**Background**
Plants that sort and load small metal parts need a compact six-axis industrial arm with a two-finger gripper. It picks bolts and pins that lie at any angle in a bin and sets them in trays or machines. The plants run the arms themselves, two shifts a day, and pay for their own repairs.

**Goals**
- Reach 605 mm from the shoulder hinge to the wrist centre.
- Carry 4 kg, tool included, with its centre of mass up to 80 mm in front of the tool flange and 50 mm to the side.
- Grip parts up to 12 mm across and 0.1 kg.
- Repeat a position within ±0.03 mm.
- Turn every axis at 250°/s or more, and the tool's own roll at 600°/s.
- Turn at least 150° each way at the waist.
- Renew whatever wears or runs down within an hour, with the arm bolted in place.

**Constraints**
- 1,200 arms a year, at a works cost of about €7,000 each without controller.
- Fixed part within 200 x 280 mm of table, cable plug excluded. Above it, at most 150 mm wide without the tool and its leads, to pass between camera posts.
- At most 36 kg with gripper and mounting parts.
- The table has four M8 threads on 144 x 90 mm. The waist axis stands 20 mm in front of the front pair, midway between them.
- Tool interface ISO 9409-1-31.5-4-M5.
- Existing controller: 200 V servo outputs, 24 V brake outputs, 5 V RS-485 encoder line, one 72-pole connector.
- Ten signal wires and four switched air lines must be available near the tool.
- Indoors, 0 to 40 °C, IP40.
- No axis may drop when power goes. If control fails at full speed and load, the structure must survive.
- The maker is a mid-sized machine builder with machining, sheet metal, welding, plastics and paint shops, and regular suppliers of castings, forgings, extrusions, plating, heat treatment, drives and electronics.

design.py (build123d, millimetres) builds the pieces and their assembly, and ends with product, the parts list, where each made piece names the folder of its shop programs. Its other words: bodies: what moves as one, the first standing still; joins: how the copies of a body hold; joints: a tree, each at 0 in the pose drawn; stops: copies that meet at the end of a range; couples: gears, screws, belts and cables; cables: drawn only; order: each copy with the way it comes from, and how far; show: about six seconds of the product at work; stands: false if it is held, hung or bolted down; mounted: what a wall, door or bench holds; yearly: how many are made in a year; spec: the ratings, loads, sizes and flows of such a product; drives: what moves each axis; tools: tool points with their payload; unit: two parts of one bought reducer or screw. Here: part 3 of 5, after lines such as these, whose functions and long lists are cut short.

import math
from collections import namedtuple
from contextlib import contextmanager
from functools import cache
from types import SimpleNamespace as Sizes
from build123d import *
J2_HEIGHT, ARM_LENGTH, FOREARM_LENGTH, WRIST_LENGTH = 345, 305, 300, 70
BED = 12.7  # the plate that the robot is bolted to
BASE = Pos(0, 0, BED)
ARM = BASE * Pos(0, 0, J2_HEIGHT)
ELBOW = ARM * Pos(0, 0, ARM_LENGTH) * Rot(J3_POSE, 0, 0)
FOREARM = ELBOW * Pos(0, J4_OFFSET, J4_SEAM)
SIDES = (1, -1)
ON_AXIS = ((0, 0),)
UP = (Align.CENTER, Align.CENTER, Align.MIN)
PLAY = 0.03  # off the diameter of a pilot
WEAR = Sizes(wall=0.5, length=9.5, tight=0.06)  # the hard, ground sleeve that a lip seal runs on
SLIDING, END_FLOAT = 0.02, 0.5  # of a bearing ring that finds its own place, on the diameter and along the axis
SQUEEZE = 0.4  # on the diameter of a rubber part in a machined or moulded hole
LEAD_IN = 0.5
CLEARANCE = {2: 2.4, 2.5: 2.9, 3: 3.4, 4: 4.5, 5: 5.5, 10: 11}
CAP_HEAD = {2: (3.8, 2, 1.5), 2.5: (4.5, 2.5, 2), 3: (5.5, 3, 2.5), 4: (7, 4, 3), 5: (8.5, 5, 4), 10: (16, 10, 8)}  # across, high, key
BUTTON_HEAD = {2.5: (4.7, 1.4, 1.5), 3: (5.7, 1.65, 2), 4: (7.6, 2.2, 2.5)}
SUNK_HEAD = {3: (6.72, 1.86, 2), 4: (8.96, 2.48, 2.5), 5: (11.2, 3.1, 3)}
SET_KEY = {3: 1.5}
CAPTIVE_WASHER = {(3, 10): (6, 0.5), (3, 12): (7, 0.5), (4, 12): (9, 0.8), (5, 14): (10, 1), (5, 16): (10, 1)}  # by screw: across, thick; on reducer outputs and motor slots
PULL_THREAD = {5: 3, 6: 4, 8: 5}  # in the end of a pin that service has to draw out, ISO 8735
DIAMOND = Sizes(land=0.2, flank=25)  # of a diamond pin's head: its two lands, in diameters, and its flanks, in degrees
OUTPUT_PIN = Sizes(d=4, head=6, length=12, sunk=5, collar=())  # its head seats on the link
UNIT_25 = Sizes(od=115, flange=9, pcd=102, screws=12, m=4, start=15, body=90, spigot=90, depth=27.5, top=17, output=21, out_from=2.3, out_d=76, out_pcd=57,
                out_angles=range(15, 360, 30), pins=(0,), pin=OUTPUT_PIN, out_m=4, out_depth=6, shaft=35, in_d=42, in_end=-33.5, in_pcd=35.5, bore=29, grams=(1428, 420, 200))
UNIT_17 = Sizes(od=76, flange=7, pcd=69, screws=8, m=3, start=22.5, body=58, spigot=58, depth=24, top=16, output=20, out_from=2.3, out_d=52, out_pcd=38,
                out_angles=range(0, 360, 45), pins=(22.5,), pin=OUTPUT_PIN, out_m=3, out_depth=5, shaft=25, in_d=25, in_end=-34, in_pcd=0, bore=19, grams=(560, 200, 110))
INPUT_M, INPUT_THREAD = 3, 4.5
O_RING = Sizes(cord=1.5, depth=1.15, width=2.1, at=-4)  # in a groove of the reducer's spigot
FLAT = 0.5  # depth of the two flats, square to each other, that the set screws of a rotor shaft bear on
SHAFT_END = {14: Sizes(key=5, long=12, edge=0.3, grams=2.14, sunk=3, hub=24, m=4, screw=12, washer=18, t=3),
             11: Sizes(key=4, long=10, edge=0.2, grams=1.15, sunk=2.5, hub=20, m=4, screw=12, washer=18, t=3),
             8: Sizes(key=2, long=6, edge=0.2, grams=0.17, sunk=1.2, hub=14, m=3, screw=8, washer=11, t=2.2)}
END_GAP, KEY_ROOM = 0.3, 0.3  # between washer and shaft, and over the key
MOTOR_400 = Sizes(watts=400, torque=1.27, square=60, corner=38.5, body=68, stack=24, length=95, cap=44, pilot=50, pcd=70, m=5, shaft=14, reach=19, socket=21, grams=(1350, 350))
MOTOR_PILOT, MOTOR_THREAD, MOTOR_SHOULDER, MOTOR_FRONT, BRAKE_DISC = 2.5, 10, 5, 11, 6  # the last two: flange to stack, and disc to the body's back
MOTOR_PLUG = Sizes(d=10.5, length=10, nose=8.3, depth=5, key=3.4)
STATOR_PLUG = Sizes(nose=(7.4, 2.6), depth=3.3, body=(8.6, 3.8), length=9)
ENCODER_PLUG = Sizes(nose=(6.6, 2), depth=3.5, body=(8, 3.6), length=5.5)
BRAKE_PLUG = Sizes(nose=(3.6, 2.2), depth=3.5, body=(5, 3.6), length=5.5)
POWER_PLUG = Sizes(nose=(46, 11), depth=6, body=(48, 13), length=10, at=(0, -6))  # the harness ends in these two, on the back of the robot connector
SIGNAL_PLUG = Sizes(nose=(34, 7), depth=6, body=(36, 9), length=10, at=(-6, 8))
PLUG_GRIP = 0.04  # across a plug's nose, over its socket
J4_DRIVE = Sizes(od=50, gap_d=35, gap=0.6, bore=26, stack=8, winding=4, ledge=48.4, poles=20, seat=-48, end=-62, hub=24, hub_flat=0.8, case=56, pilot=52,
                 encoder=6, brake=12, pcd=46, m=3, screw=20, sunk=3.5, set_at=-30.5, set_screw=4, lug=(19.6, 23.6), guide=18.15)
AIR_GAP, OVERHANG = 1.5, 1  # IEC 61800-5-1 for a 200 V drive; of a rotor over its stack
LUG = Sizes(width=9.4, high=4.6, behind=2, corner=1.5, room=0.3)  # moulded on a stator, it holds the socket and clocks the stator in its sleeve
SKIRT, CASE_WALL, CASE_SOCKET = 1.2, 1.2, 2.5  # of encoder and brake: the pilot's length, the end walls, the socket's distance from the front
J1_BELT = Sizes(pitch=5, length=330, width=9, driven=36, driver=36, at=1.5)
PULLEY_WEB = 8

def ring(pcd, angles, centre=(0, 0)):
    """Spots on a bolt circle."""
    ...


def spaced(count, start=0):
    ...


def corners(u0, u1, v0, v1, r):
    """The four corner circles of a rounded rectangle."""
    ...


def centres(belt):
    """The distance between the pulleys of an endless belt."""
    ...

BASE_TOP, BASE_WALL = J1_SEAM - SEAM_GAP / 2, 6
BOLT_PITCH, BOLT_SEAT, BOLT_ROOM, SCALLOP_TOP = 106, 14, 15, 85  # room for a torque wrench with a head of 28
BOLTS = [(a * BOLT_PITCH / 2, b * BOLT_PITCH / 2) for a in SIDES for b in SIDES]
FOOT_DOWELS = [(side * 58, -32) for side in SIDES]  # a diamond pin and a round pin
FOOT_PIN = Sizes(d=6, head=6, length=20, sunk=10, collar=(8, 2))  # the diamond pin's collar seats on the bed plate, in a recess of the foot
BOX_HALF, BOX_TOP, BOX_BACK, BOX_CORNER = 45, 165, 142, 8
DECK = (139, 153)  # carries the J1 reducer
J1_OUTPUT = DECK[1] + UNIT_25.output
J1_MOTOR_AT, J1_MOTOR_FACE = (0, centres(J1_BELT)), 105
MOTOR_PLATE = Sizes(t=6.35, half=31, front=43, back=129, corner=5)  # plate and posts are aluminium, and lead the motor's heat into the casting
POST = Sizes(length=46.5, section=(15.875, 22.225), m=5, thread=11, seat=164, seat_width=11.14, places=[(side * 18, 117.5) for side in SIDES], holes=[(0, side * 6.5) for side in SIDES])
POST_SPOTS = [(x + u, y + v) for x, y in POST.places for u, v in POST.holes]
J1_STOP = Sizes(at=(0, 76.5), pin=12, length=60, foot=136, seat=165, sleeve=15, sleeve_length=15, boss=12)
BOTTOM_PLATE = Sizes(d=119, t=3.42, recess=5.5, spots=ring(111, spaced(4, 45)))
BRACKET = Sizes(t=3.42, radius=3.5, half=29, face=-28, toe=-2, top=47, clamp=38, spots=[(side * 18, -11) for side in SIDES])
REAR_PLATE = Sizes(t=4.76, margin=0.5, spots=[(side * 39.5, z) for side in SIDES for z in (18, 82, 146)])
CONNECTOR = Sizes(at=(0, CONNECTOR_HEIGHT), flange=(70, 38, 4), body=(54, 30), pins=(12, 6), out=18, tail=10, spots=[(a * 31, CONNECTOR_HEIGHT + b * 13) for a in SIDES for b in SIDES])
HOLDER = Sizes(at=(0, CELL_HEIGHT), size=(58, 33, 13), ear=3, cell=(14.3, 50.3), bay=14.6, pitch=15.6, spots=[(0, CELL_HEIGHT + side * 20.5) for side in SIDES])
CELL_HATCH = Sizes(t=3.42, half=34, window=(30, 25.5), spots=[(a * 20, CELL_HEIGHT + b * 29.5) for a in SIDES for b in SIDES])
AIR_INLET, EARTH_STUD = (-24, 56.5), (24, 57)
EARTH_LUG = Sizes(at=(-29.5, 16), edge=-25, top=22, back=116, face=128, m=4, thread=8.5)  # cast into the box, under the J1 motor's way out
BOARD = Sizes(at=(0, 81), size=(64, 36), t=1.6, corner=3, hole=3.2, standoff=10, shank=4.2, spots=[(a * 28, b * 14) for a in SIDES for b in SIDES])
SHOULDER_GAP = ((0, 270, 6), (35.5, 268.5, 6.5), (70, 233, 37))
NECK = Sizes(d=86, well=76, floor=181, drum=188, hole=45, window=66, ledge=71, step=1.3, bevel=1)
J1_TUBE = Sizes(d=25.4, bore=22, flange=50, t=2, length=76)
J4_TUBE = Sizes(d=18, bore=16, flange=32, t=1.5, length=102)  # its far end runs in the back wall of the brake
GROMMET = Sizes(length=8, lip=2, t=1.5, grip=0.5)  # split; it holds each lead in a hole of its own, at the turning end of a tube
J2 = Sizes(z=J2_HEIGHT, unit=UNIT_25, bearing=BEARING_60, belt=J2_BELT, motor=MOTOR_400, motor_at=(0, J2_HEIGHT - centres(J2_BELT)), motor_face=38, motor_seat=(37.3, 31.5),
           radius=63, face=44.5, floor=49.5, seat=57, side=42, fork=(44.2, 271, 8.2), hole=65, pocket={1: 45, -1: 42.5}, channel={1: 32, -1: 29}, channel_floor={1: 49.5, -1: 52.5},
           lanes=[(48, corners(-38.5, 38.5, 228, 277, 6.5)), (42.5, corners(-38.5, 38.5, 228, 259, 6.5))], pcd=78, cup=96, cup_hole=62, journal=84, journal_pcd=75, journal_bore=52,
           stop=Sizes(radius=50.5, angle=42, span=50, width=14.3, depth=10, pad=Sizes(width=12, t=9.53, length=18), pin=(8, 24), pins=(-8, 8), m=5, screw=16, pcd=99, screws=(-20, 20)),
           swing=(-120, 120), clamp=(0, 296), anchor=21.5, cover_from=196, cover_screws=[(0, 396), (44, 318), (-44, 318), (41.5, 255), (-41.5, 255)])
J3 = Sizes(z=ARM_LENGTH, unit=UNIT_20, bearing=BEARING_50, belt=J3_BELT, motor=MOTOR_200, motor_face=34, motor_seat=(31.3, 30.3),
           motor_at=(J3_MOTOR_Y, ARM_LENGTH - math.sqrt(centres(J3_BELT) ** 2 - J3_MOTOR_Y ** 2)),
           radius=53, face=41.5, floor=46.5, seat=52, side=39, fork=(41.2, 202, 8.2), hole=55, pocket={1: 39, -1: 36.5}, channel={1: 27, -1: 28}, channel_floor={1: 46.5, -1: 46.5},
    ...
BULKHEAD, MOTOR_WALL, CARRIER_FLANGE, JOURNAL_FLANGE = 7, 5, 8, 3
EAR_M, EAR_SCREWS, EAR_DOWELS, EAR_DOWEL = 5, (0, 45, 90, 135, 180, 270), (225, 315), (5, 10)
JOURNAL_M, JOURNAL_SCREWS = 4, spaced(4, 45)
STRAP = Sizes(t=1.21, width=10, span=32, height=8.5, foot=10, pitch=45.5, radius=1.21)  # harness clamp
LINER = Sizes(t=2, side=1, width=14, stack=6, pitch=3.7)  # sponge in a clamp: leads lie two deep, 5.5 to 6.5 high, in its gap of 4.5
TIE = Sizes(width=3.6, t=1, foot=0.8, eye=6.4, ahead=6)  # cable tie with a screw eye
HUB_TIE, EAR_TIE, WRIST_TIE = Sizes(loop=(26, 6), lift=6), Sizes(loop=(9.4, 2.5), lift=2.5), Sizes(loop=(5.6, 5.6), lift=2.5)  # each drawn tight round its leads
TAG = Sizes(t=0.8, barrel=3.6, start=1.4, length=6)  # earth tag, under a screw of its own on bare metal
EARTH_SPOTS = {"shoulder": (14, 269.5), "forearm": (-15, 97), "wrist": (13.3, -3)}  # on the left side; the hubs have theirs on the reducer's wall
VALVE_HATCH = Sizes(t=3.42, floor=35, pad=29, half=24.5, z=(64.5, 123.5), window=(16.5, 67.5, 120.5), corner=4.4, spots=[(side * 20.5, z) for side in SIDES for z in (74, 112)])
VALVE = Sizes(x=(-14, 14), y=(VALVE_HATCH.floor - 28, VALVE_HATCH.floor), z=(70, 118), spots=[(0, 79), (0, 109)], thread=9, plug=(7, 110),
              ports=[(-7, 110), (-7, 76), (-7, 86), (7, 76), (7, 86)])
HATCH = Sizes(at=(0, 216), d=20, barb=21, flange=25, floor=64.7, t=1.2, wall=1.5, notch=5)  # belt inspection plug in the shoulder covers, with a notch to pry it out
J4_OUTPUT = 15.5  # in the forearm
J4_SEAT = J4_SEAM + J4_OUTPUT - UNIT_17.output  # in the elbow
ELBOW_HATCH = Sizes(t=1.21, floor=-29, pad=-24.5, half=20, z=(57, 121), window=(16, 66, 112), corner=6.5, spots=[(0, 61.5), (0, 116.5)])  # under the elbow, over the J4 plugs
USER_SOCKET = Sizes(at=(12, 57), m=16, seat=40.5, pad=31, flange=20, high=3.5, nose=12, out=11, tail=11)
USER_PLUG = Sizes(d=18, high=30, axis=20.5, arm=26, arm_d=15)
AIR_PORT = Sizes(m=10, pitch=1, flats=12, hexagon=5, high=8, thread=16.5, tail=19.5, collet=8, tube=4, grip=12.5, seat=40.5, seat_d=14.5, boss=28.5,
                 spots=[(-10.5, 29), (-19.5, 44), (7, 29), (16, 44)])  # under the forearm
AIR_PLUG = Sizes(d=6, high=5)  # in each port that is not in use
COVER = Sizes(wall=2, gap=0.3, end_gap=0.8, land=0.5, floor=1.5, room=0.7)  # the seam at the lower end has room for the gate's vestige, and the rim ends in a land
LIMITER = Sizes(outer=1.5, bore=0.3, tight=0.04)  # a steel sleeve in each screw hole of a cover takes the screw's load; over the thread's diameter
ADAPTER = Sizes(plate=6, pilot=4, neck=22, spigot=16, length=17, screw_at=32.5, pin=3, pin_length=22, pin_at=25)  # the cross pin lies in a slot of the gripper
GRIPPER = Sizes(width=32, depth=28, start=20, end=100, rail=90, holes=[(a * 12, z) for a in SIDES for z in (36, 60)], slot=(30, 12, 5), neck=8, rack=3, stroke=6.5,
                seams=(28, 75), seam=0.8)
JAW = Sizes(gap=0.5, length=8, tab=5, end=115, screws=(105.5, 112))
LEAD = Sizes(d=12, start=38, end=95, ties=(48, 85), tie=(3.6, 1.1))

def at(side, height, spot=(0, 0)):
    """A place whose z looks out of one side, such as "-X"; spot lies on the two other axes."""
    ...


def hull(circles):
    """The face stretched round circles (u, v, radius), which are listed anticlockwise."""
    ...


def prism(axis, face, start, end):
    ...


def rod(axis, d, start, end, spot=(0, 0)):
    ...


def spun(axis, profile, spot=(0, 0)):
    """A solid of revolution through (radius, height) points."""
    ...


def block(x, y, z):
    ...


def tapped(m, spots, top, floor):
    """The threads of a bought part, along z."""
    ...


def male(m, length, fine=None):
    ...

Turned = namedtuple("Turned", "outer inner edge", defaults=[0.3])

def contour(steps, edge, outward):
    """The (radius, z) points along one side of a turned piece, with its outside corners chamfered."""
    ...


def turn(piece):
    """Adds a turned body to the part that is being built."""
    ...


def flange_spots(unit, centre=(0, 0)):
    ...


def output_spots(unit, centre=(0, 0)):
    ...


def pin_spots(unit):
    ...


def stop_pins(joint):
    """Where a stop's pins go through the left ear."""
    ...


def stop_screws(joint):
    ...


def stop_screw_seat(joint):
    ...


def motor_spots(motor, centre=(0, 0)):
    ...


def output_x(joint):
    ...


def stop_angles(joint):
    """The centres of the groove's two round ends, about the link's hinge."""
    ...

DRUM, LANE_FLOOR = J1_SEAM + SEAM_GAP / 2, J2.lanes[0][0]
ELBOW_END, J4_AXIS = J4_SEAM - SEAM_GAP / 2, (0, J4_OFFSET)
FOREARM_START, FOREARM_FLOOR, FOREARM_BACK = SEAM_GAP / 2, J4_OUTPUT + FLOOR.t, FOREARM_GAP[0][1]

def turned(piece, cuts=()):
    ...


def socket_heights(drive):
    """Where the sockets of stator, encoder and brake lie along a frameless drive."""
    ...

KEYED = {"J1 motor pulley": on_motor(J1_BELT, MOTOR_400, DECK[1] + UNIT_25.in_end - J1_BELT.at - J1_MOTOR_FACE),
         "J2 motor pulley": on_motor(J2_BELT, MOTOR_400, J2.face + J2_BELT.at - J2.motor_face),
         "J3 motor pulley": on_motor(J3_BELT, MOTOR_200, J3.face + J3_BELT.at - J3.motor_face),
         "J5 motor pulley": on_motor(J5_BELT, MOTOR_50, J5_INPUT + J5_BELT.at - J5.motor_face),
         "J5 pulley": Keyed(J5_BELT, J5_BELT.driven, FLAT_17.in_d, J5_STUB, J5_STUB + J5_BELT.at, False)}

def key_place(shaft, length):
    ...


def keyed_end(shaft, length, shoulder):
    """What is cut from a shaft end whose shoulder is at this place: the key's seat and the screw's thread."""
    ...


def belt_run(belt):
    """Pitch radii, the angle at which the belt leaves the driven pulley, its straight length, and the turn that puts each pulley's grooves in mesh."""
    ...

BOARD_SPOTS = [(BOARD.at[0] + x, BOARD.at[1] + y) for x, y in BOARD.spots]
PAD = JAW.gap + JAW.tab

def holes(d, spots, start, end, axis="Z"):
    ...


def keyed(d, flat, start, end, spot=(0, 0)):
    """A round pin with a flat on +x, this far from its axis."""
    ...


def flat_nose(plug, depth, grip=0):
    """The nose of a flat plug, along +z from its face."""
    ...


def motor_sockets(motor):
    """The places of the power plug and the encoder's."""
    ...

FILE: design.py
def motor_rotor(motor, room=0):
    """The outline of a motor's rotor from its brake disc to the stack's front; with room, the hollow that it turns in."""
    disc, across, shaft = BRAKE_DISC - motor.body, motor.square - 21 + 2 * room, motor.shaft + 2 * room
    return disc - room, across, disc + 2 + room, shaft, -MOTOR_FRONT - motor.stack - room, across, room - MOTOR_FRONT, shaft + 3


def make_motor(motor):
    power, encoder = motor_sockets(motor)
    with BuildPart() as case:
        with BuildSketch():
            Rectangle(motor.square, motor.square)
            Circle(motor.corner, mode=Mode.INTERSECT)
        extrude(amount=-motor.body)
        turn(Turned((-motor.length, motor.cap, -motor.body, motor.pilot, MOTOR_PILOT), (-motor.length, 0, MOTOR_PILOT), LEAD_IN))
        hollow = contour((*motor_rotor(motor, 0.3), MOTOR_PILOT), 0, -1)
        add(spun("Z", [(0, hollow[0][1]), *hollow, (0, MOTOR_PILOT)]), mode=Mode.SUBTRACT)
        holes(motor.m, motor_spots(motor), -MOTOR_THREAD, 0)
        add([power * keyed(MOTOR_PLUG.nose, MOTOR_PLUG.key, 0, MOTOR_PLUG.depth), encoder * flat_nose(ENCODER_PLUG, ENCODER_PLUG.depth)], mode=Mode.SUBTRACT)
    return case.part


def make_motor_shaft(motor):
    outer = (*motor_rotor(motor), MOTOR_SHOULDER, motor.shaft, motor.reach)
    with BuildPart() as shaft:
        turn(Turned(outer, (outer[0], 0, motor.reach)))
        add(keyed_end(motor.shaft, motor.reach - MOTOR_SHOULDER, Pos(0, 0, MOTOR_SHOULDER)), mode=Mode.SUBTRACT)
    return shaft.part


def make_motor_plug():
    with BuildPart() as plug:
        turn(Turned((-MOTOR_PLUG.length, MOTOR_PLUG.d, 0), (-MOTOR_PLUG.length, 0, 0), LEAD_IN))
        add(keyed(MOTOR_PLUG.nose + PLUG_GRIP, MOTOR_PLUG.key, 0, MOTOR_PLUG.depth - 0.5))
    return plug.part


def make_flat_plug(sizes):
    with BuildPart() as plug:
        with BuildSketch() as body:
            RectangleRounded(*sizes.body, 0.5)
        extrude(body.sketch, -sizes.length)
        add(flat_nose(sizes, sizes.depth - 0.3, PLUG_GRIP))
    return plug.part


def make_stator(drive):
    """z = 0 is the end of the stack that seats on the sleeve's shoulder."""
    outer, inner, top = drive.ledge - 2 * AIR_GAP, drive.gap_d - 2 * drive.gap + 2 * AIR_GAP, drive.stack + drive.winding
    socket = socket_heights(drive)[0] - drive.seat
    with BuildPart() as stator:
        turn(Turned((-drive.winding, outer, 0, drive.od, drive.stack, outer, top), (-drive.winding, inner, 0, drive.gap_d, drive.stack, inner, top), 0.2))
        add(prism("X", hull(corners(-LUG.width / 2, LUG.width / 2, socket - LUG.high / 2, -0.5, LUG.corner)), -drive.lug[1], -drive.lug[0]))
        add(at("+X", -drive.lug[1], (0, socket)) * flat_nose(STATOR_PLUG, STATOR_PLUG.depth), mode=Mode.SUBTRACT)
    return stator.part


def make_rotor(drive):
    outer = drive.gap_d - 2 * drive.gap
    with BuildPart() as rotor:
        turn(Turned((-OVERHANG, outer, drive.stack + OVERHANG), (-OVERHANG, drive.bore, drive.stack + OVERHANG), 0.25))
        with PolarLocations(outer / 2, drive.poles):  # between the magnets
            Box(3, 0.5, 3 * drive.stack, mode=Mode.SUBTRACT)
    return rotor.part


def case_body(drive, length, back, back_bore, plug):
    """Adds the fixed half of an encoder or a brake, which stands on z = 0 and reaches to -z; its skirt goes over the pilot in front of it."""
    room = drive.pcd - CAP_HEAD[drive.m][0] - 3
    turn(Turned((-length, *back, drive.case, SKIRT), (-length, back_bore, CASE_WALL - length, room, -CASE_WALL, drive.hub + 5, 0, drive.pilot, SKIRT)))
    holes(CLEARANCE[drive.m], ring(drive.pcd, spaced(3)), -length, 0)
    add(at("+X", -drive.case / 2, (0, -CASE_SOCKET)) * flat_nose(plug, plug.depth), mode=Mode.SUBTRACT)


def make_encoder(drive):
    with BuildPart() as case:
        case_body(drive, drive.encoder, (drive.pilot - PLAY, SKIRT + 0.3 - drive.encoder), drive.hub + 5, ENCODER_PLUG)
    return case.part


def make_brake(drive):
    with BuildPart() as case:
        case_body(drive, drive.brake, (), drive.guide or drive.hub + 5, BRAKE_PLUG)
        holes(CAP_HEAD[drive.m][0] + 0.5, ring(drive.pcd, spaced(3)), -drive.brake, drive.sunk - drive.brake)
    return case.part


def make_hub(drive, length):
    """The turning half: the encoder's ring, or the brake's hub and disc."""
    disc = drive.pcd - CAP_HEAD[drive.m][0] - 3.6
    with BuildPart() as hub:
        turn(Turned((CASE_WALL + 0.4 - length, disc, -CASE_WALL - 0.4, drive.hub + 4.4, -0.7), (CASE_WALL + 0.4 - length, 0, -0.7)))
        add(keyed(drive.hub + 0.04, drive.hub / 2 - drive.hub_flat + 0.03, -length, 0), mode=Mode.SUBTRACT)
    return hub.part


def make_ring(bearing, outer, floats="inner"):
    """One ring of a ball bearing. The balls are drawn with the ring that is fast in its seat"""
    pitch, middle = (bearing.bore + bearing.od) / 2, bearing.width / 2
    inside, outside = (pitch + 0.6 * bearing.ball, bearing.od) if outer else (bearing.bore, pitch - 0.6 * bearing.ball)
    with BuildPart() as race:
        turn(Turned((0, outside, bearing.width), (0, inside, bearing.width), 0.04 * bearing.width + 0.05))
        with Locations((0, 0, middle)):
            if floats == ("outer" if outer else "inner"):
                Torus(pitch / 2, bearing.ball / 2 + 0.03, mode=Mode.SUBTRACT)
            else:
                with PolarLocations(pitch / 2, bearing.balls):
                    Sphere(bearing.ball / 2)
    return race.part


def hexagon(flats, start, end):
    return prism("Z", Face(Wire.make_polygon(ring(flats / math.cos(math.pi / 6), spaced(6)))), start, end)


def make_screw(standard, m, length):
    tip = 0.12 * m
    shank = [(0, -length), (m / 2 - tip, -length), (m / 2, tip - length)]
    with BuildPart() as screw:
        if standard == "ISO4762":
            head, top, key = CAP_HEAD[m]
            add(spun("Z", [*shank, (m / 2, 0), (head / 2, 0), (head / 2, top - 0.1 * m), (head / 2 - 0.1 * m, top), (0, top)]))
        elif standard == "ISO7380":
            head, top, key = BUTTON_HEAD[m]
            with BuildSketch(Plane.XZ):
                with BuildLine():
                    Polyline((0.3 * head, top), (0, top), *shank, (m / 2, 0), (head / 2, 0), (head / 2, 0.15 * top))
                    RadiusArc((head / 2, 0.15 * top), (0.3 * head, top), -0.6 * head)
                make_face()
            revolve(axis=Axis.Z)
        elif standard == "ISO10642":
            (head, cone, key), top = SUNK_HEAD[m], 0
            add(spun("Z", [*shank, (m / 2, -cone), (head / 2, 0), (0, 0)]))
        else:
            top, key = 0, SET_KEY[m]
            add(spun("Z", [*shank, (m / 2, 0), (0, 0)]))
        add(hexagon(key, top - 0.55 * (top or 0.7 * m), top), mode=Mode.SUBTRACT)
    return screw.part


def make_washer_screw(m, length):
    """z = 0 is under the washer."""
    across, t = CAPTIVE_WASHER[m, length]
    with BuildPart() as screw:
        Cylinder(across / 2, t, align=UP)
        add(Pos(0, 0, t) * make_screw("ISO4762", m, length))
    return screw.part


def make_dowel(d, length):
    return turned(Turned((0, d, length), (0, 0, length), 0.1 * d))


def make_diamond_pin(pin):
    """z = 0 is the tip of its head, which bears on two lands across y and leaves play along x."""
    half, collar = DIAMOND.land * pin.head / 2, (pin.sunk - pin.collar[1], pin.collar[0]) if pin.collar else ()
    with BuildPart() as diamond:
        turn(Turned((0, pin.head - SLIDING, *collar, pin.sunk, pin.d, pin.length), (0, 0, pin.length), 0.1 * pin.d))
        with BuildSketch() as reliefs:
            Circle(pin.head)
            wide = half + math.sqrt(pin.head ** 2 / 4 - half ** 2) * math.tan(math.radians(DIAMOND.flank))
            high = wide / math.tan(math.radians(DIAMOND.flank))
            Polygon((wide, 0), (0, high), (-wide, 0), (0, -high), align=None, mode=Mode.SUBTRACT)
        extrude(reliefs.sketch, collar[0] if collar else pin.sunk, mode=Mode.SUBTRACT)
    return diamond.part


def make_bush(outer, bore, length):
    return turned(Turned((0, outer, length), (0, bore, length), 0.05))


def pull_depth(d):
    return 1.5 * PULL_THREAD[d]


def make_pull_pin(d, length):
    return turned(Turned((0, d, length), (0, 0, length - pull_depth(d), PULL_THREAD[d], length), 0.05 * d))


def make_wear_sleeve(d):
    return turned(Turned((0, d, WEAR.length), (0, d - 2 * WEAR.wall, WEAR.length), 0.2))


def make_limiter(m):
    return make_bush(m + LIMITER.outer + LIMITER.tight, m + LIMITER.bore, COVER.floor)


def make_clamp_liner():
    with BuildPart() as liner:
        with BuildSketch(Plane.XZ) as strip:
            with Locations((0, STRAP.height / 2)):
                RectangleRounded(STRAP.span, STRAP.height, STRAP.radius)
                RectangleRounded(STRAP.span - 2 * LINER.side, STRAP.height - 2 * LINER.t, 1, mode=Mode.SUBTRACT)
        extrude(strip.sketch, LINER.width / 2, both=True)
    return liner.part


def make_eye_tie(sizes):
    """Its eye lies on z = 0; the leads run along y through the loop, which stands toward -y."""
    wide, high = sizes.loop
    with BuildPart() as tie:
        with BuildSketch(Plane.XZ.offset(TIE.ahead)) as band:
            with Locations((0, sizes.lift + high / 2)):
                RectangleRounded(wide + 2 * TIE.t, high + 2 * TIE.t, 0.4 * high + TIE.t)
            with Locations((0, sizes.lift / 2)):
                Rectangle(TIE.width + 1, sizes.lift)
            with Locations((0, sizes.lift + high / 2)):
                RectangleRounded(wide, high, 0.4 * high, mode=Mode.SUBTRACT)
        extrude(band.sketch, TIE.width / 2, both=True)
        add(prism("Z", hull([(0, 0, TIE.eye / 2), (0, -TIE.ahead, TIE.width / 2 - 0.2)]), 0, TIE.foot))
        holes(CLEARANCE[3], ON_AXIS, 0, TIE.foot)
    return tie.part


def make_grommet(tube_sizes, place):
    """z = 0 is on the tube's flange; place names the leads' spots in that tube."""
    with BuildPart() as grommet:
        turn(Turned((-GROMMET.length, tube_sizes.bore + SQUEEZE, 0, tube_sizes.bore + 2 * GROMMET.lip, GROMMET.t), (-GROMMET.length, 0, GROMMET.t)))
        add([rod("Z", lead.d - GROMMET.grip, -GROMMET.length, GROMMET.t, getattr(lead, place)) for lead in LEADS.values() if getattr(lead, place)], mode=Mode.SUBTRACT)
    return grommet.part


def make_window_plug(d, flange, step, length):
    return turned(Turned((-length, d, -step, flange, 0), (-length, d - 8, -2, 0, 0), 0.4))


def make_hatch_plug():
    return turned(Turned((-HATCH.wall - 1, HATCH.barb, -HATCH.wall, HATCH.d + SQUEEZE, 0, HATCH.flange, HATCH.t), (-HATCH.wall - 1, HATCH.d - 3, 0, 0, HATCH.t)))


def harness_socket(plug):
    """A plug's place on the back of the robot connector, whose y looks down."""
    return Pos(plug.at[0], -plug.at[1], -REAR_PLATE.t - CONNECTOR.tail)


def make_connector():
    width, height, t = CONNECTOR.flange
    with BuildPart() as connector:
        for size, corner, start, end in (((width, height), 3, 0, t), (CONNECTOR.body, 3, -REAR_PLATE.t - CONNECTOR.tail, CONNECTOR.out)):
            with BuildSketch(Plane.XY.offset(start)):
                RectangleRounded(*size, corner)
            extrude(amount=end - start)
        with BuildSketch(Plane.XY.offset(CONNECTOR.out)):
            RectangleRounded(CONNECTOR.body[0] - 4, CONNECTOR.body[1] - 4, 2)
            with GridLocations(4, 4, *CONNECTOR.pins):
                Circle(0.6, mode=Mode.SUBTRACT)
        extrude(amount=t - CONNECTOR.out, mode=Mode.SUBTRACT)
        holes(CLEARANCE[3], [(x, z - CONNECTOR.at[1]) for x, z in CONNECTOR.spots], 0, t)
        add([harness_socket(plug) * flat_nose(plug, plug.depth) for plug in (POWER_PLUG, SIGNAL_PLUG)], mode=Mode.SUBTRACT)
    return connector.part


CELL_AXIS = HOLDER.cell[0] / 2 + 1.5


def make_cell_holder():
    width, height, depth = HOLDER.size
    d, length = HOLDER.cell
    with BuildPart() as holder:
        Box(width, height, depth, align=UP)
        Box(10, height + 16, HOLDER.ear, align=UP)
        add([rod("X", HOLDER.bay, -length / 2, length / 2, (side * HOLDER.pitch / 2, CELL_AXIS + (HOLDER.bay - d) / 2)) for side in SIDES], mode=Mode.SUBTRACT)
        add([block((-length / 2, length / 2), (y - d / 2 + 0.3, y + d / 2 - 0.3), (CELL_AXIS, depth)) for y in (HOLDER.pitch / 2, -HOLDER.pitch / 2)], mode=Mode.SUBTRACT)
        holes(CLEARANCE[3], [(x, z - HOLDER.at[1]) for x, z in HOLDER.spots], 0, HOLDER.ear)
    return holder.part


def make_cell():
    d, length = HOLDER.cell
    return turned(Turned((0, d, length - 1.2, 5.1, length), (0, 0, length), 0.5))


def tag_mouth(m):
    """Where the wires enter an earth tag."""
    return Pos(0, -TAG.start * m - TAG.length, TAG.barrel / 2)


def make_earth_tag(m):
    with BuildPart() as tag:
        add(prism("Z", hull([(0, 0, m), (0, -TAG.start * m - 1, TAG.barrel / 2 - 0.3)]), 0, TAG.t))
        add(rod("Y", TAG.barrel, tag_mouth(m).position.Y, -TAG.start * m, (0, TAG.barrel / 2)))
        Hole(CLEARANCE[m] / 2)
    return tag.part


def make_air_port():
    """z = 0 is under the hexagon. Its tube is drawn out through the tapped hole and pushed in before it is screwed home."""
    port = AIR_PORT
    with BuildPart() as union:
        turn(Turned((-port.tail, port.collet, -port.thread, port.m, port.hexagon, port.collet, port.high),
                    (-port.tail, port.tube, port.grip - port.tail, port.tube - 1, port.high - port.grip, port.tube, port.high)))
        add(hexagon(port.flats, 0, port.hexagon) - rod("Z", port.collet, 0, port.hexagon))
    return union.part


def make_air_plug():
    return turned(Turned((-AIR_PORT.grip, AIR_PORT.tube + PLUG_GRIP, 1, AIR_PLUG.d, AIR_PLUG.high), (-AIR_PORT.grip, 0, AIR_PLUG.high)))


def make_valves():
    with BuildPart() as valves:
        add(block(VALVE.x, (VALVE.y[1] - 12, VALVE.y[1]), VALVE.z))  # manifold
        for x in (VALVE.x[0], sum(VALVE.x) / 2 + 0.5):
            add(block((x, x + (VALVE.x[1] - VALVE.x[0] - 1) / 2), VALVE.y, VALVE.z))
        holes(4, VALVE.spots, VALVE.y[1] - VALVE.thread - 3, VALVE.y[1], "Y")
        holes(AIR_PORT.tube, VALVE.ports, VALVE.y[0], VALVE.y[0] + AIR_PORT.grip, "Y")
    return valves.part


def make_user_socket():
    with BuildPart() as socket:
        turn(Turned((-USER_SOCKET.tail, USER_SOCKET.m, 0, USER_SOCKET.nose, USER_SOCKET.high + USER_SOCKET.out), (-USER_SOCKET.tail, 0, USER_SOCKET.high + 3, 8.5, USER_SOCKET.high + USER_SOCKET.out)))
        add(hexagon(17, 0, USER_SOCKET.high))
    return socket.part


def make_user_plug():
    """The angled plug; z = 0 is on the socket's hexagon, and the leads leave along +x."""
    with BuildPart() as plug:
        turn(Turned((0, USER_PLUG.d, 10, USER_PLUG.d - 2, 12, USER_PLUG.d, USER_PLUG.high), (0, USER_SOCKET.nose, USER_SOCKET.out + 0.5, 0, USER_PLUG.high), 0.8))
        add(spun("X", [(0, 1), (USER_PLUG.arm_d / 2, 1), (USER_PLUG.arm_d / 2, USER_PLUG.arm - 8), (USER_PLUG.arm_d / 2 - 1, USER_PLUG.arm - 8),
                       (USER_PLUG.arm_d / 2 - 1, USER_PLUG.arm - 2), (USER_PLUG.arm_d / 2 - 3, USER_PLUG.arm), (0, USER_PLUG.arm)], (0, USER_PLUG.axis)))
        with PolarLocations(USER_PLUG.d / 2, 12):  # grip of the coupling nut
            Box(1, 1.5, 17, mode=Mode.SUBTRACT)
    return plug.part


def make_gripper():
    length, wide, high = GRIPPER.slot
    with BuildPart() as body:
        with BuildSketch(Plane.XY.offset(GRIPPER.start)) as outline:
            Rectangle(GRIPPER.width, GRIPPER.depth)
            chamfer(outline.vertices(), 1.5)
        extrude(amount=GRIPPER.rail - GRIPPER.start)
        add(block((-GRIPPER.width / 2, GRIPPER.width / 2), (-wide / 2 - 3, wide / 2 + 3), (GRIPPER.rail, GRIPPER.end)))
        add([block((-length / 2, length / 2), (-wide / 2, wide / 2), (GRIPPER.rail + 1, GRIPPER.rail + 1 + high)),
             block((-length / 2, length / 2), (-GRIPPER.neck / 2, GRIPPER.neck / 2), (GRIPPER.rail - GRIPPER.rack, GRIPPER.end))], mode=Mode.SUBTRACT)
        holes(ADAPTER.spigot, ON_AXIS, GRIPPER.start, GRIPPER.start + ADAPTER.length + 1)
        across, along = (ADAPTER.pin + SLIDING) / 2, ADAPTER.pin_length / 2 + 0.5
        add(block((-across, across), (-along, along), (GRIPPER.start, ADAPTER.pin_at + ADAPTER.pin / 2 + 0.5)), mode=Mode.SUBTRACT)
        holes(CLEARANCE[4], [(0, ADAPTER.screw_at)], -GRIPPER.depth, 0, "Y")
        holes(3.4, GRIPPER.holes, -GRIPPER.depth, GRIPPER.depth, "Y")
        with BuildSketch(*(Plane.XY.offset(z) for z in GRIPPER.seams)) as seams:  # of the end caps
            Rectangle(2 * GRIPPER.width, 2 * GRIPPER.depth)
            RectangleRounded(GRIPPER.width - GRIPPER.seam, GRIPPER.depth - GRIPPER.seam, 3, mode=Mode.SUBTRACT)
        extrude(seams.sketch, GRIPPER.seam, mode=Mode.SUBTRACT)
    return body.part


def make_jaw():
    _, wide, high = GRIPPER.slot
    with BuildPart() as jaw:
        add(block((JAW.gap, JAW.gap + JAW.length), (0.05 - wide / 2, wide / 2 - 0.05), (GRIPPER.rail + 1.05, GRIPPER.rail + 0.95 + high)))
        add(block((JAW.gap, PAD), (0.05 - GRIPPER.neck / 2, GRIPPER.neck / 2 - 0.05), (GRIPPER.rail + 2, JAW.end)))
        add(block((-JAW.length, JAW.length), (0.5, GRIPPER.neck / 2 - 0.05), (GRIPPER.rail - GRIPPER.rack + 0.3, GRIPPER.rail + 0.7)))  # its rack
        add(block((JAW.gap, JAW.length), (0.5, GRIPPER.neck / 2 - 0.05), (GRIPPER.rail, GRIPPER.rail + 2)))
        holes(3, [(0, z) for z in JAW.screws], 0, PAD, "X")
    return jaw.part


LEAD_AT = GRIPPER.width / 2 + LEAD.d / 2


def make_lead_coupler():
    return turned(Turned((LEAD.start, LEAD.d - 4, LEAD.start + 5, LEAD.d, LEAD.end - 5, LEAD.d - 4, LEAD.end), (LEAD.start, 0, LEAD.end), 1))


def make_cable_tie():
    x, y, (width, t) = GRIPPER.width / 2 - 1.5, GRIPPER.depth / 2 - 1.5, LEAD.tie

    def loop(grow):
        return hull([(-x, -y, 1.5 + grow), (x, -y, 1.5 + grow), (LEAD_AT, 0, LEAD.d / 2 + grow), (x, y, 1.5 + grow), (-x, y, 1.5 + grow)])

    with BuildPart() as tie:
        with BuildSketch():
            add(loop(t))
            add(loop(0), mode=Mode.SUBTRACT)
        extrude(amount=width / 2, both=True)
        with Locations((0, -GRIPPER.depth / 2 - 2.5, 0)):
            Box(6, 4, width + 2)
    return tie.part


# ================================================================ assembly: every copy with its place and body, in the order of building
PLACES, BODIES, JOINS, ORDER, PIECES = {}, {"base": []}, [], [[]], {}


def copies(piece, body, places):
    known = PLACES.setdefault(piece, [])
    names = [f"{piece}-{len(known) + k + 1}" for k in range(len(places))]
    known += places
    BODIES.setdefault(body, []).extend(names)
    return names


def way_of(place, sign=1):
    return [round(sign * v, 4) for v in place.z_axis.direction]


def put(names, way=None, travel=30, **words):
    ORDER[-1].append({"put": names, **({"from": way, "travel": travel} if way else {}), **words})


def fit(piece, body, places, way=None, travel=30, **words):
    """One step of the order; by default the copies come in along their own z."""
    places = places if isinstance(places, list) else [places]
    names = copies(piece, body, places)
    put(names, way_of(places[0]) if way is None else way, travel, **words)
    return names[0] if len(names) == 1 else names


@contextmanager
def built_aside(name, way, travel, **words):
    ORDER.append([])
    yield
    steps = ORDER.pop()
    ORDER[-1].append({"group": name, "steps": steps})
    put(["@" + name], way, travel, **words)


SCREW_NAMES = {"ISO4762": "Screw", "ISO7380": "Button screw", "ISO10642": "Countersunk screw", "ISO4026": "Set screw"}
BRIGHT_SCREWS = ("Screw M10x25", "Screw M5x12", "Screw M2x4")


def screw(m, length, body, place, spots=ON_AXIS, standard="ISO4762"):
    """Screws at spots on a face; place looks out of it. All but those of the plastic covers are set with thread locker."""
    piece = f"{SCREW_NAMES[standard]} M{m}x{length}"
    PIECES[piece] = {"bought": f"{standard} M{m}x{length}", "finish": "stainless steel" if piece in BRIGHT_SCREWS else "blackened steel"}
    return fit(piece, body, [place * Pos(*spot) for spot in spots], travel=length + (25 if standard == "ISO4026" else 3))


def screw_on(m, length, body, link, side, height, spots, standard="ISO4762"):
    """The same on a face of a link, with spots in the link's coordinates."""
    face = at(side, height)
    return screw(m, length, body, link * face, [tuple((face.inverse() * at(side, height, spot)).position)[:2] for spot in spots], standard)


def dowel(d, length, body, place, into, way=None):
    """A pin pressed into a piece."""
    piece = f"Dowel {d}x{length}"
    PIECES[piece] = {"bought": f"ISO2338 {d}x{length}"}
    name = fit(piece, body, place, way, length + 5)
    JOINS.append([name, into, "press"])
    return name


def hard_pin(name, d, length, **words):
    return {"bought": name, "material": "hardened steel, 60 HRC", "finish": "ground steel", "grams": round(d * d * length / 162, 1), **words}


def diamond_pin(pin, body, link, side, face, spot, partner, into):
    """It is pressed shank first into a face. Its lands lie across the line to its partner, a pilot or a round pin, so that the distance between the two may scatter."""
    piece, tip = f"Diamond pin {pin.head}x{pin.length}", face - int(side[0] + "1") * pin.sunk
    collar = ", collar {} x {}".format(*pin.collar) if pin.collar else ""
    PIECES[piece] = hard_pin(f"diamond locating pin {pin.head} x {pin.length}, head f6 x {pin.sunk}{collar}, shank {pin.d} m6, hardened steel", pin.d, pin.length)
    toward = (at(side, tip, spot).inverse() * at(side, tip, partner)).position
    place = link * at(side, tip, spot) * Rot(0, 0, math.degrees(math.atan2(toward.Y, toward.X)))
    JOINS.append([fit(piece, body, place, way_of(place, -1), pin.length + 5), into, "press"])


def pull_pins(d, length, body, places, into):
    """No anvil gets behind a closed fork, so its pins slide in by hand. A retaining compound of medium strength takes up their play; a puller frees them by their thread."""
    piece = f"Pull pin {d}x{length}"
    PIECES[piece] = hard_pin(f"hardened dowel pin {d} m6 x {length} with pulling thread M{PULL_THREAD[d]}, steel, ISO 8735", d, length,
                             threads=tapped(PULL_THREAD[d], ON_AXIS, length, length - pull_depth(d)))
    names = copies(piece, body, places)
    put(names, way_of(places[0]), length + 5)
    JOINS.extend([name, seat, "glue"] for name in names for seat in into)


def washer_screw(m, length, body, places):
    """Screws with a captive washer, which spreads their load on a casting."""
    piece = f"Washer screw M{m}x{length}"
    PIECES[piece] = {"bought": f"socket head cap screw M{m} x {length}, 12.9, with captive hardened washer, ISO 10644", "material": "alloy steel", "finish": "blackened steel",
                     "grams": round(m * m * length / 85, 1), "threads": male(m, length - CAPTIVE_WASHER[m, length][1])}
    fit(piece, body, places, travel=length + 3)


def output_pin(pin, spots, body, link, side, output, into):
    """It is pressed into a link on the bench, enters the reducer's output ahead of the pilot and clocks the link. The screws' grip bears 1.5 times the peak torque or more."""
    diamond_pin(pin, body, link, side, output, *spots, *ON_AXIS, into)


def onto_output(unit, length, body, link, side, seat):
    """The screws that clamp a link on its reducer."""
    washer_screw(unit.out_m, length, body, [link * at(side, seat, spot) for spot in output_spots(unit)])


def bearing_in(name, outer_body, inner_body, place, tight, seat, way, travel=30):
    """One ring is pressed into or onto its seat; the other slides."""
    put(copies(f"{name} outer ring", outer_body, [place]) + copies(f"{name} inner ring", inner_body, [place]), way, travel)
    JOINS.append([f"{name} {tight} ring-1", seat, "press"])


DRIVES, COUPLES, HINGES = [], [], []


def hinge(name, on, moves, place, **words):
    HINGES.append({"name": name, "type": "hinge", "on": on, "moves": moves, "at": [round(v, 3) for v in place.position], "axis": way_of(place), **words})


def reducer(axis, name, unit, fixed, moving, place, output_place, input_place, ratio):
    """The three parts of a reducer, and the joint of its input."""
    parts = copies(f"{name} housing", fixed, [place]) + copies(f"{name} output", moving, [output_place]) + copies(f"{name} input", f"{axis} input", [input_place])
    put(parts)
    if unit.bore:
        fit(f"O-ring {unit.spigot}", fixed, place * Pos(0, 0, O_RING.at), way_of(place, -1), 40)
    hinge(f"{axis} input", fixed, f"{axis} input", place)
    COUPLES.append({"follows": f"{axis} input", "drive": axis, "ratio": ratio, "between": [parts[2], parts[1]], "unit": True})
    return parts


def belt_places(belt, place):
    """The driven and the driving pulley of a belt whose place is on the reducer's input end, with x toward the motor."""
    driven, driver = belt_run(belt)[-1]
    return place * Rot(0, 0, driven), place * Pos(centres(belt), 0, belt.at) * Rot(0, 0, driver)


def input_under(pulley, unit):
    return pulley * Rot(180, 0, 0) * Pos(0, 0, -unit.in_end)


def pulley_on(piece, body, middle):
    """Key, pulley, washer and screw on a shaft end; middle is the belt's, and looks away from the shaft's shoulder."""
    shaft, length, end = KEYED[piece].shaft, KEYED[piece].length, SHAFT_END[KEYED[piece].shaft]
    shoulder = middle * Pos(0, 0, -KEYED[piece].at)
    fit(f"Key {end.key}x{end.key}x{end.long}", body, shoulder * key_place(shaft, length), [], path=[way_of(shoulder * at("+X", 0), 1.5 * end.sunk), way_of(shoulder, 30)])
    pulley, floor = fit(piece, body, shoulder), shoulder * Pos(0, 0, length + END_GAP)
    fit(f"End washer {end.washer}", body, floor, travel=15)
    screw(end.m, end.screw, body, floor * Pos(0, 0, end.t), standard="ISO10642")
    return pulley


def motor_in(axis, motor, body, place, pulley):
    name = f"Motor {motor.watts} W"
    shaft = Plane(place.position, pulley.x_axis.direction, place.z_axis.direction).location
    parts = copies(name, body, [place]) + copies(f"{name} shaft", f"{axis} motor", [shaft])
    put(parts)
    hinge(f"{axis} motor", body, f"{axis} motor", place)
    return parts


def plug_in(piece, body, place, socket):
    JOINS.append([fit(piece, body, place, way_of(place, -1), 12), socket, "press"])  # each plug has a latch as well


def plugs_in(motor, body, place, case):
    for piece, socket in zip(("Motor plug", "Encoder plug"), motor_sockets(motor)):
        plug_in(piece, body, place * socket, case)


def drive_plugs(sizes, place):
    """The plugs of a frameless drive, by the part that each goes into: piece, sizes and place."""
    radii = sizes.lug[1], sizes.case / 2, sizes.case / 2
    return {part: (f"{part.title()} plug", plug, place * at("+X", -r, (0, z)))
            for part, plug, r, z in zip(("stator", "encoder", "brake"), (STATOR_PLUG, ENCODER_PLUG, BRAKE_PLUG), radii, socket_heights(sizes))}


def drive_plugs_in(axis, sizes, body, place):
    for part, (piece, _, socket) in drive_plugs(sizes, place).items():
        plug_in(piece, body, socket, f"{axis} {part}-1")


def clamp_on(body, place):
    """A clamp with its sponge liner, for the flat bundle that runs along the place's y."""
    liner = fit("Clamp liner", body, place)
    JOINS.append([liner, fit("Harness clamp", body, place), "glue"])
    screw(3, 6, body, place * Pos(0, 0, STRAP.t), [(side * STRAP.pitch / 2, 0) for side in SIDES], "ISO7380")


def on_left(link, x, spot, toward):
    """A place on a face that looks to -x, for a tag or a tie that points toward this angle in y and z."""
    return link * at("-X", x, spot) * Rot(0, 0, 90 - toward)


TAGS, TIES = {}, {}


def earth_tag(body, place, m=3, length=5, name=None):
    TAGS[name or body] = body, place * tag_mouth(m)
    fit("Earth tag M3" if m == 3 else "Earth tag", body, place, travel=40)
    screw(m, length, body, place * Pos(0, 0, TAG.t), standard="ISO7380")


def eye_tie(piece, sizes, body, place):
    TIES[body] = place * Pos(0, -TIE.ahead, sizes.lift + sizes.loop[1] / 2)
    fit(piece, body, place, travel=40)
    screw(3, 5, body, place * Pos(0, 0, TIE.foot), standard="ISO7380")


def belt_on(axis, belt, body, place, driver, driven):
    band = fit(f"{axis} belt", body, place * Pos(0, 0, belt.at), [], in_place="wound")  # endless, slipped over the pulleys while the motor is slack
    COUPLES.append({"follows": f"{axis} motor", "drive": f"{axis} input", "between": [driver, driven], "belt": band})


def drive(axis, by, rated, peak, speed):
    DRIVES.append({"joint": axis, "by": by, "rated": rated, "peak": peak, "speed": speed, "brake": True})


def belt_place(link, joint, x):
    (y, z) = joint.motor_at
    return link * at("+X", x, (0, joint.z)) * Rot(0, 0, math.degrees(math.atan2(z - joint.z, y)))


def side_motor(axis, joint, body, link, place, wall, length=12):
    """A motor that lies across a link, put in through the left window with its pulley on."""
    motor, face, pulley = joint.motor, link * at("+X", joint.motor_face, joint.motor_at), belt_places(joint.belt, place)[1]
    with built_aside(f"{axis} motor", way_of(face, -1), 140):
        parts = motor_in(axis, motor, body, face, pulley)
        driver = pulley_on(f"{axis} motor pulley", f"{axis} motor", pulley)
    washer_screw(motor.m, length, body, [link * at("+X", wall, spot) for spot in motor_spots(motor, joint.motor_at)])
    plugs_in(motor, body, face, parts[0])
    return parts, driver


def stop_pads(axis, joint, body, link, housing):
    """The two pads are alike; the second lies the other way up."""
    (first, last), floor, out = stop_angles(joint), joint.stop.depth - joint.side, Pos(joint.stop.radius, 0)
    ends = [link * at("+X", floor - joint.stop.pad.t) * Rot(0, 0, first) * out, link * at("-X", floor) * Rot(0, 0, -last) * out]
    JOINS.extend([pad, housing, "glue"] for pad in fit(f"{axis} stop pad", body, ends, way_of(ends[1]), 15))


def stop_place(link, joint):
    return link * at("+X", -joint.face, (0, joint.z)) * Rot(0, 0, joint.stop.angle)


def hub_drive(axis, joint, name, fixed, moving, link, inner, housing, place, ratio):
    """Reducer, carrier, harness tie, earth tag, support bearing, stop pads and stop, put into the hub of the inner link."""
    unit, seat = joint.unit, joint.face + joint.unit.in_end
    output_pin(unit.pin, pin_spots(unit), moving, inner, "-X", output_x(joint), housing)
    with built_aside(f"{axis} reducer", way_of(place), 90):
        flange = link * at("-X", seat, (0, joint.z))
        reducer(axis, name, unit, fixed, moving, flange, inner * at("-X", seat), input_under(belt_places(joint.belt, place)[0], unit), ratio)
        with built_aside(f"{axis} carrier", way_of(place), 40):
            cup = fit(f"{axis} carrier", fixed, link * at("+X", seat, (0, joint.z)), [])
            JOINS.append([fit(f"Wear sleeve {joint.cup}", fixed, link * at("+X", joint.face - WEAR.length - 0.5, (0, joint.z)), travel=15), cup, "press"])
        screw(unit.m, unit.flange + CARRIER_FLANGE - (unit.m == 4) - 2 * (unit.m == 3), fixed, flange * Pos(0, 0, unit.flange), flange_spots(unit))
    onto_output(unit, 12, moving, inner, "-X", output_x(joint) - BULKHEAD)
    JOINS.append([fit(f"{axis} seal", moving, inner * at("+X", joint.side - 1), travel=15), housing, "press"])
    eye_tie("Hub tie", HUB_TIE, moving, on_left(inner, output_x(joint) - BULKHEAD, (0, joint.anchor), 90))
    earth_tag(moving, on_left(inner, output_x(joint) - BULKHEAD, (0, -joint.anchor), 90))
    bearing_in(f"{axis} bearing", moving, fixed, inner * at("+X", -joint.side), "outer", housing, way_of(place, -1))
    stop_pads(axis, joint, moving, inner, housing)
    fit(f"{axis} stop", fixed, stop_place(link, joint), way_of(place, -1), 15)  # it rides into the fork in its groove

def close_fork(axis, joint, fixed, link, housing, place, pulley, driver):
    """What ties the inner link to both ears once it stands between them: the journal carries it, and the pins go in before their screws."""
    centre, stop = (0, joint.z), joint.stop
    fit(f"{axis} journal", fixed, link * at("+X", -joint.floor, centre), way_of(place, -1))
    pull_pins(*EAR_DOWEL, fixed, [link * at("+X", joint.floor - EAR_DOWEL[1], spot) for spot in ring(joint.pcd, EAR_DOWELS, centre)], [housing, f"{axis} carrier-1"])
    screw_on(EAR_M, 10, fixed, link, "+X", joint.floor, ring(joint.pcd, EAR_SCREWS, centre))
    screw_on(JOURNAL_M, 8, fixed, link, "-X", -joint.floor - JOURNAL_FLANGE, ring(joint.journal_pcd, JOURNAL_SCREWS, centre), "ISO7380")
    pull_pins(*stop.pin, fixed, [link * at("-X", stop.pin[1] - joint.seat, spot) for spot in stop_pins(joint)], [housing])
    screw_on(stop.m, stop.screw, fixed, link, "-X", -stop_screw_seat(joint), stop_screws(joint))
    seat = belt_places(joint.belt, place)[0]
    driven = fit(pulley, f"{axis} input", seat)
    screw(INPUT_M, 12, f"{axis} input", seat * Pos(0, 0, PULLEY_WEB), ring(joint.unit.in_pcd, spaced(6)))
    belt_on(axis, joint.belt, fixed, place, driver, driven)
    clamp_on(fixed, link * at("-X", -joint.channel_floor[-1], joint.clamp))


def cartridge(axis, name, unit, sizes, fixed, moving, place, output_place, ratio):
    """A reducer with a frameless motor, encoder and brake behind it. The hubs' retaining compound is the kind that a puller frees."""
    turning, back = f"{axis} input", way_of(place, -1)
    reducer(axis, name, unit, fixed, moving, place, output_place, place, ratio)
    with built_aside(f"{axis} motor", back, 50):  # the shaft stands on an anvil while its bearing is pressed on
        shaft = fit(f"{axis} rotor shaft", turning, place, [])
        for side in ("+X", "+Y"):  # they go in loose, and are tightened through the hole in the sleeve once the motor sits on the reducer
            screw(3, sizes.set_screw, turning, place * at(side, unit.in_d / 2 - FLAT + sizes.set_screw, (0, sizes.set_at)), standard="ISO4026")
        rotor = fit(f"{axis} rotor", turning, place * Pos(0, 0, sizes.seat), back, 60)
        with built_aside(f"{axis} stator", back, 90):
            housing = fit(f"{axis} sleeve", fixed, place, [])
            stator = fit(f"{axis} stator", fixed, place * Pos(0, 0, sizes.seat), travel=60)
        bearing_in(f"{axis} bearing", fixed, turning, place * Pos(0, 0, sizes.end), "inner", shaft, back, 35)
    JOINS.extend([[rotor, shaft, "glue"], [stator, housing, "glue"], [f"{axis} bearing outer ring-1", housing, "glue"]])
    for part, z in (("encoder", sizes.end), ("brake", sizes.end - sizes.encoder)):
        pair = copies(f"{axis} {part}", fixed, [place * Pos(0, 0, z)]) + copies(f"{axis} {part} hub", turning, [place * Pos(0, 0, z)])
        put(pair, back)
        JOINS.append([pair[1], shaft, "glue"])
    screw(sizes.m, sizes.screw, fixed, place * at("-Z", sizes.end - sizes.encoder - sizes.brake + sizes.sunk), ring(sizes.pcd, spaced(3)))
    return [stator, rotor]


def tube_in(axis, body, place, link):
    JOINS.append([fit(f"{axis} tube", body, place, way_of(place, -1), 25), link, "press"])


def grommet_in(axis, sizes, body, place):
    """The harness's plugs pass the open tube; then the split grommet is laid round the leads and pressed in through the link's window."""
    JOINS.append([fit(f"{axis} grommet", body, place * Pos(0, 0, sizes.t), travel=15), f"{axis} tube-1", "press"])


def cover_on(name, body, link, joint, side, seat, m, length, place=Location()):
    sign = "+X" if side > 0 else "-X"
    with built_aside(f"{name} {sign}", way_of(link * at(sign, 0)), 20):
        cover = fit(name, body, link * place, [])
        limiters = fit(f"Limiter M{m}", body, [link * at(sign, side * seat, spot) for spot in joint.cover_screws], travel=15)
    JOINS.extend([limiter, cover, "press"] for limiter in limiters)
    screw_on(m, length, body, link, sign, side * (seat + COVER.floor), joint.cover_screws, "ISO7380")
    return cover


# ---- base and J1
ABOVE, BELOW, BEHIND = [0, 0, 1], [0, 0, -1], [0, 1, 0]
ORDER.append([])  # the base is built up first, and then set on its plate
fit("Base", "base", BASE, [])
J1_PLACE = BASE * at("-Z", DECK[1] + UNIT_25.in_end) * Rot(0, 0, -90)
J1_DRIVEN, J1_DRIVER = belt_places(J1_BELT, J1_PLACE)
with built_aside("J1 reducer", ABOVE, 90):
    reducer("J1", "J1 reducer", UNIT_25, "base", "shoulder", BASE * Pos(0, 0, DECK[1]), BASE * Pos(0, 0, DECK[1]), input_under(J1_DRIVEN, UNIT_25), -80)
    fit("Pulley 36", "J1 input", J1_DRIVEN)
    screw(INPUT_M, 12, "J1 input", J1_DRIVEN * Pos(0, 0, PULLEY_WEB), ring(UNIT_25.in_pcd, spaced(6)))
screw_on(UNIT_25.m, 16, "base", BASE, "+Z", DECK[1] + UNIT_25.flange, flange_spots(UNIT_25))
JOINS.append([fit("J1 seal", "base", BASE * Pos(0, 0, BASE_TOP - 1), travel=15), "Base-1", "press"])
with built_aside("bottom plate", BELOW, 50):
    fit("Bottom plate", "base", BASE * Pos(0, 0, BOTTOM_PLATE.recess - BOTTOM_PLATE.t), [])
    fit("Clamp bracket", "base", BASE * Pos(0, 0, BOTTOM_PLATE.recess))
    screw_on(3, 8, "base", BASE, "-Z", BOTTOM_PLATE.recess - BOTTOM_PLATE.t, BRACKET.spots, "ISO7380")
screw_on(3, 8, "base", BASE, "-Z", BOTTOM_PLATE.recess - BOTTOM_PLATE.t, BOTTOM_PLATE.spots, "ISO7380")
# The J1 belt is changed through the rear opening, with the robot bolted down: the motor comes out on its posts, the clamp is opened,
# and the belt is slipped down off its pulley and over the harness's plugs.
clamp_on("base", BASE * at("+Y", BRACKET.face, (0, BRACKET.clamp)))
earth_tag("base", BASE * at("+Y", EARTH_LUG.face, EARTH_LUG.at), EARTH_LUG.m, 8)
J1_MOTOR = BASE * at("+Z", J1_MOTOR_FACE, J1_MOTOR_AT) * Rot(0, 0, 180)
with built_aside("J1 motor", BEHIND, 110):
    motor_parts = motor_in("J1", MOTOR_400, "base", J1_MOTOR, J1_DRIVER)
    fit("Motor plate", "base", BASE * Pos(0, 0, J1_MOTOR_FACE))
    screw(MOTOR_400.m, 12, "base", J1_MOTOR * Pos(0, 0, MOTOR_PLATE.t), motor_spots(MOTOR_400), "ISO10642")
    pulley_on("J1 motor pulley", "J1 motor", J1_DRIVER * Rot(180, 0, 0))
    fit("Post", "base", [BASE * at("+Z", J1_MOTOR_FACE + MOTOR_PLATE.t, spot) for spot in POST.places])
    screw_on(POST.m, 16, "base", BASE, "-Z", J1_MOTOR_FACE, POST_SPOTS)
    plugs_in(MOTOR_400, "base", J1_MOTOR, motor_parts[0])
belt_on("J1", J1_BELT, "base", J1_PLACE, "J1 motor pulley-1", "Pulley 36-1")  # it is seen and plucked between the posts, through the cell hatch
washer_screw(POST.m, 16, "base", [BASE * at("+Z", POST.seat, spot) for spot in POST_SPOTS])
drive("J1", motor_parts, 63, 137, 420)
stop_pin = dowel(J1_STOP.pin, J1_STOP.length, "base", BASE * at("+Z", J1_STOP.foot, J1_STOP.at), "Base-1")
JOINS.append([fit("Stop sleeve", "base", BASE * at("+Z", J1_STOP.foot + J1_STOP.length - J1_STOP.sleeve_length, J1_STOP.at), travel=20), stop_pin, "press"])
REAR_FACE = BOX_BACK + REAR_PLATE.t
BOARD_TOP = REAR_FACE - BOARD.standoff - BOARD.t
with built_aside("rear plate", BEHIND, 40):
    fit("Rear plate", "base", BASE * at("-Y", REAR_FACE), [])
    standoffs = fit("Standoff", "base", [BASE * at("-Y", REAR_FACE, spot) for spot in BOARD_SPOTS], BEHIND)
    JOINS.extend([name, "Rear plate-1", "press"] for name in standoffs)  # their heads clinch into the plate
    fit("Encoder board", "base", BASE * at("-Y", BOARD_TOP + BOARD.t, BOARD.at))
    screw_on(3, 6, "base", BASE, "-Y", BOARD_TOP, BOARD_SPOTS, "ISO7380")
    CONNECTOR_PLACE = BASE * at("+Y", REAR_FACE, CONNECTOR.at)
    fit("Robot connector", "base", CONNECTOR_PLACE)
    screw_on(3, 8, "base", BASE, "+Y", REAR_FACE + CONNECTOR.flange[2], CONNECTOR.spots)
    fit("Air port", "base", BASE * at("+Y", REAR_FACE, AIR_INLET))
    earth_tag("base", BASE * at("-Y", BOX_BACK, EARTH_STUD) * Rot(0, 0, -90), 4, name="rear plate")
    for piece, plug in (("Power plug", POWER_PLUG), ("Signal plug", SIGNAL_PLUG)):
        plug_in(piece, "base", CONNECTOR_PLACE * harness_socket(plug), "Robot connector-1")
screw_on(4, 10, "base", BASE, "+Y", REAR_FACE, REAR_PLATE.spots, "ISO7380")
with built_aside("cell hatch", BEHIND, 30):
    fit("Cell hatch", "base", BASE * at("-Y", REAR_FACE + CELL_HATCH.t), [])
    holder = BASE * at("-Y", REAR_FACE, HOLDER.at)
    fit("Cell holder", "base", holder)
    screw_on(3, 6, "base", BASE, "-Y", REAR_FACE - HOLDER.ear, HOLDER.spots, "ISO7380")
    cells = fit("Cell", "base", [holder * at("+X" if side > 0 else "-X", -side * HOLDER.cell[1] / 2, (side * HOLDER.pitch / 2, CELL_AXIS)) for side in SIDES], way_of(holder))
    JOINS.extend([cell, "Cell holder-1", "snap"] for cell in cells)
screw_on(3, 8, "base", BASE, "+Y", REAR_FACE + CELL_HATCH.t, CELL_HATCH.spots, "ISO7380")
ORDER[0].append({"group": "base", "steps": ORDER.pop()})
fit("Bed plate", "base", Location(), [])
dowel(FOOT_PIN.d, FOOT_PIN.length, "base", at("+Z", BED + FOOT_PIN.sunk - FOOT_PIN.length, FOOT_DOWELS[1]), "Bed plate-1")
diamond_pin(FOOT_PIN, "base", Location(), "-Z", BED, *FOOT_DOWELS, "Bed plate-1")
put(["@base"], ABOVE)
for side in SIDES:
    screw_on(10, 25, "base", BASE, "+Z", BOLT_SEAT, [spot for spot in BOLTS if spot[0] * side > 0])
    ORDER[0][-1] = {"put": ORDER[0][-1]["put"], "path": [[0, 0, 28], [side * 60, 0, 0]]}

# ---- shoulder
with built_aside("shoulder", ABOVE, 95):
    fit("Shoulder", "shoulder", BASE, [])
    output_pin(OUTPUT_PIN, pin_spots(UNIT_25), "shoulder", BASE, "+Z", J1_OUTPUT, "Shoulder-1")
    tube_in("J1", "shoulder", BASE * Pos(0, 0, J1_OUTPUT), "Shoulder-1")
    JOINS.append([fit(f"Wear sleeve {NECK.d}", "shoulder", BASE * at("-Z", DRUM), travel=15), "Shoulder-1", "press"])
onto_output(UNIT_25, 12, "shoulder", BASE, "+Z", NECK.floor)
grommet_in("J1", J1_TUBE, "shoulder", BASE * Pos(0, 0, J1_OUTPUT))
JOINS.append([fit("Shoulder plug", "shoulder", BASE * Pos(0, 0, SHOULDER_GAP[0][1] - 1), travel=10), "Shoulder-1", "press"])
J2_PLACE, J3_PLACE = belt_place(BASE, J2, J2.face), belt_place(ARM, J3, J3.face)
motor_parts, j2_driver = side_motor("J2", J2, "shoulder", BASE, J2_PLACE, J2.motor_face + MOTOR_WALL, 14)
drive("J2", motor_parts, 82, 178, 283)
earth_tag("shoulder", on_left(BASE, -LANE_FLOOR, EARTH_SPOTS["shoulder"], 180))

# ---- upper arm
with built_aside("upper arm", ABOVE, 150):
    fit("Upper arm", "upper arm", ARM, [])
    hub_drive("J2", J2, "J2 reducer", "shoulder", "upper arm", BASE, ARM, "Upper arm-1", J2_PLACE, 80)
close_fork("J2", J2, "shoulder", BASE, "Shoulder-1", J2_PLACE, "Pulley 36", j2_driver)
# The harness is drawn up the arm while the valve hatch and the motor's window are open.
with built_aside("valves", way_of(ARM * at("+Y", 0)), 50):
    fit("Valve block", "upper arm", ARM, [])
    fit("Valve hatch", "upper arm", ARM * at("-Y", VALVE_HATCH.floor + VALVE_HATCH.t), way_of(ARM * at("+Y", 0)))
    screw_on(4, 10, "upper arm", ARM, "+Y", VALVE_HATCH.floor + VALVE_HATCH.t, VALVE.spots, "ISO7380")
screw_on(3, 8, "upper arm", ARM, "+Y", VALVE_HATCH.floor + VALVE_HATCH.t, VALVE_HATCH.spots, "ISO7380")
motor_parts, j3_driver = side_motor("J3", J3, "upper arm", ARM, J3_PLACE, J3.motor_face + MOTOR_WALL)
drive("J3", motor_parts, 44, 96, 309)

# ---- elbow and J4
with built_aside("elbow", ABOVE, 150):
    fit("Elbow", "elbow", ELBOW, [])
    hub_drive("J3", J3, "J3 reducer", "upper arm", "elbow", ARM, ELBOW, "Elbow-1", J3_PLACE, 80)
    J4_PLACE = ELBOW * Pos(*J4_AXIS, J4_SEAT) * Rot(0, 0, 90)  # its sockets face the hatch
    with built_aside("J4 drive", way_of(J4_PLACE), 100):
        drive("J4", cartridge("J4", "J4 reducer", UNIT_17, J4_DRIVE, "elbow", "forearm", J4_PLACE, ELBOW * Pos(*J4_AXIS, J4_SEAT), -80), 13, 36, 425)
    screw(UNIT_17.m, 16, "elbow", J4_PLACE * Pos(0, 0, UNIT_17.flange), flange_spots(UNIT_17))
close_fork("J3", J3, "upper arm", ARM, "Upper arm-1", J3_PLACE, "Pulley 27", j3_driver)
drive_plugs_in("J4", J4_DRIVE, "elbow", J4_PLACE)

# ---- forearm
with built_aside("forearm", way_of(FOREARM), 120):
    fit("Forearm", "forearm", FOREARM, [])
    output_pin(OUTPUT_PIN, pin_spots(UNIT_17), "forearm", FOREARM, "+Z", J4_OUTPUT, "Forearm-1")
    tube_in("J4", "forearm", FOREARM * Pos(0, 0, J4_OUTPUT), "Forearm-1")
onto_output(UNIT_17, 10, "forearm", FOREARM, "+Z", FOREARM_FLOOR)
grommet_in("J4", J4_TUBE, "forearm", FOREARM * Pos(0, 0, J4_OUTPUT))
UNDER_FOREARM = [way_of(ELBOW * at("-Y", 0), 12), way_of(ELBOW, FOREARM_LENGTH)]
fit("Elbow hatch", "elbow", ELBOW * at("-Y", ELBOW_HATCH.floor), [], path=UNDER_FOREARM)  # it is shut once the leads have been fed into the J4 tube
screw_on(3, 6, "elbow", ELBOW, "-Y", ELBOW_HATCH.floor - ELBOW_HATCH.t, ELBOW_HATCH.spots, "ISO7380")
ORDER[0][-1] = {"put": ORDER[0][-1]["put"], "path": UNDER_FOREARM}
JOINS.append([fit("Forearm plug", "forearm", FOREARM * Pos(0, 0, FOREARM_BACK - 0.5), travel=10), "Forearm-1", "press"])
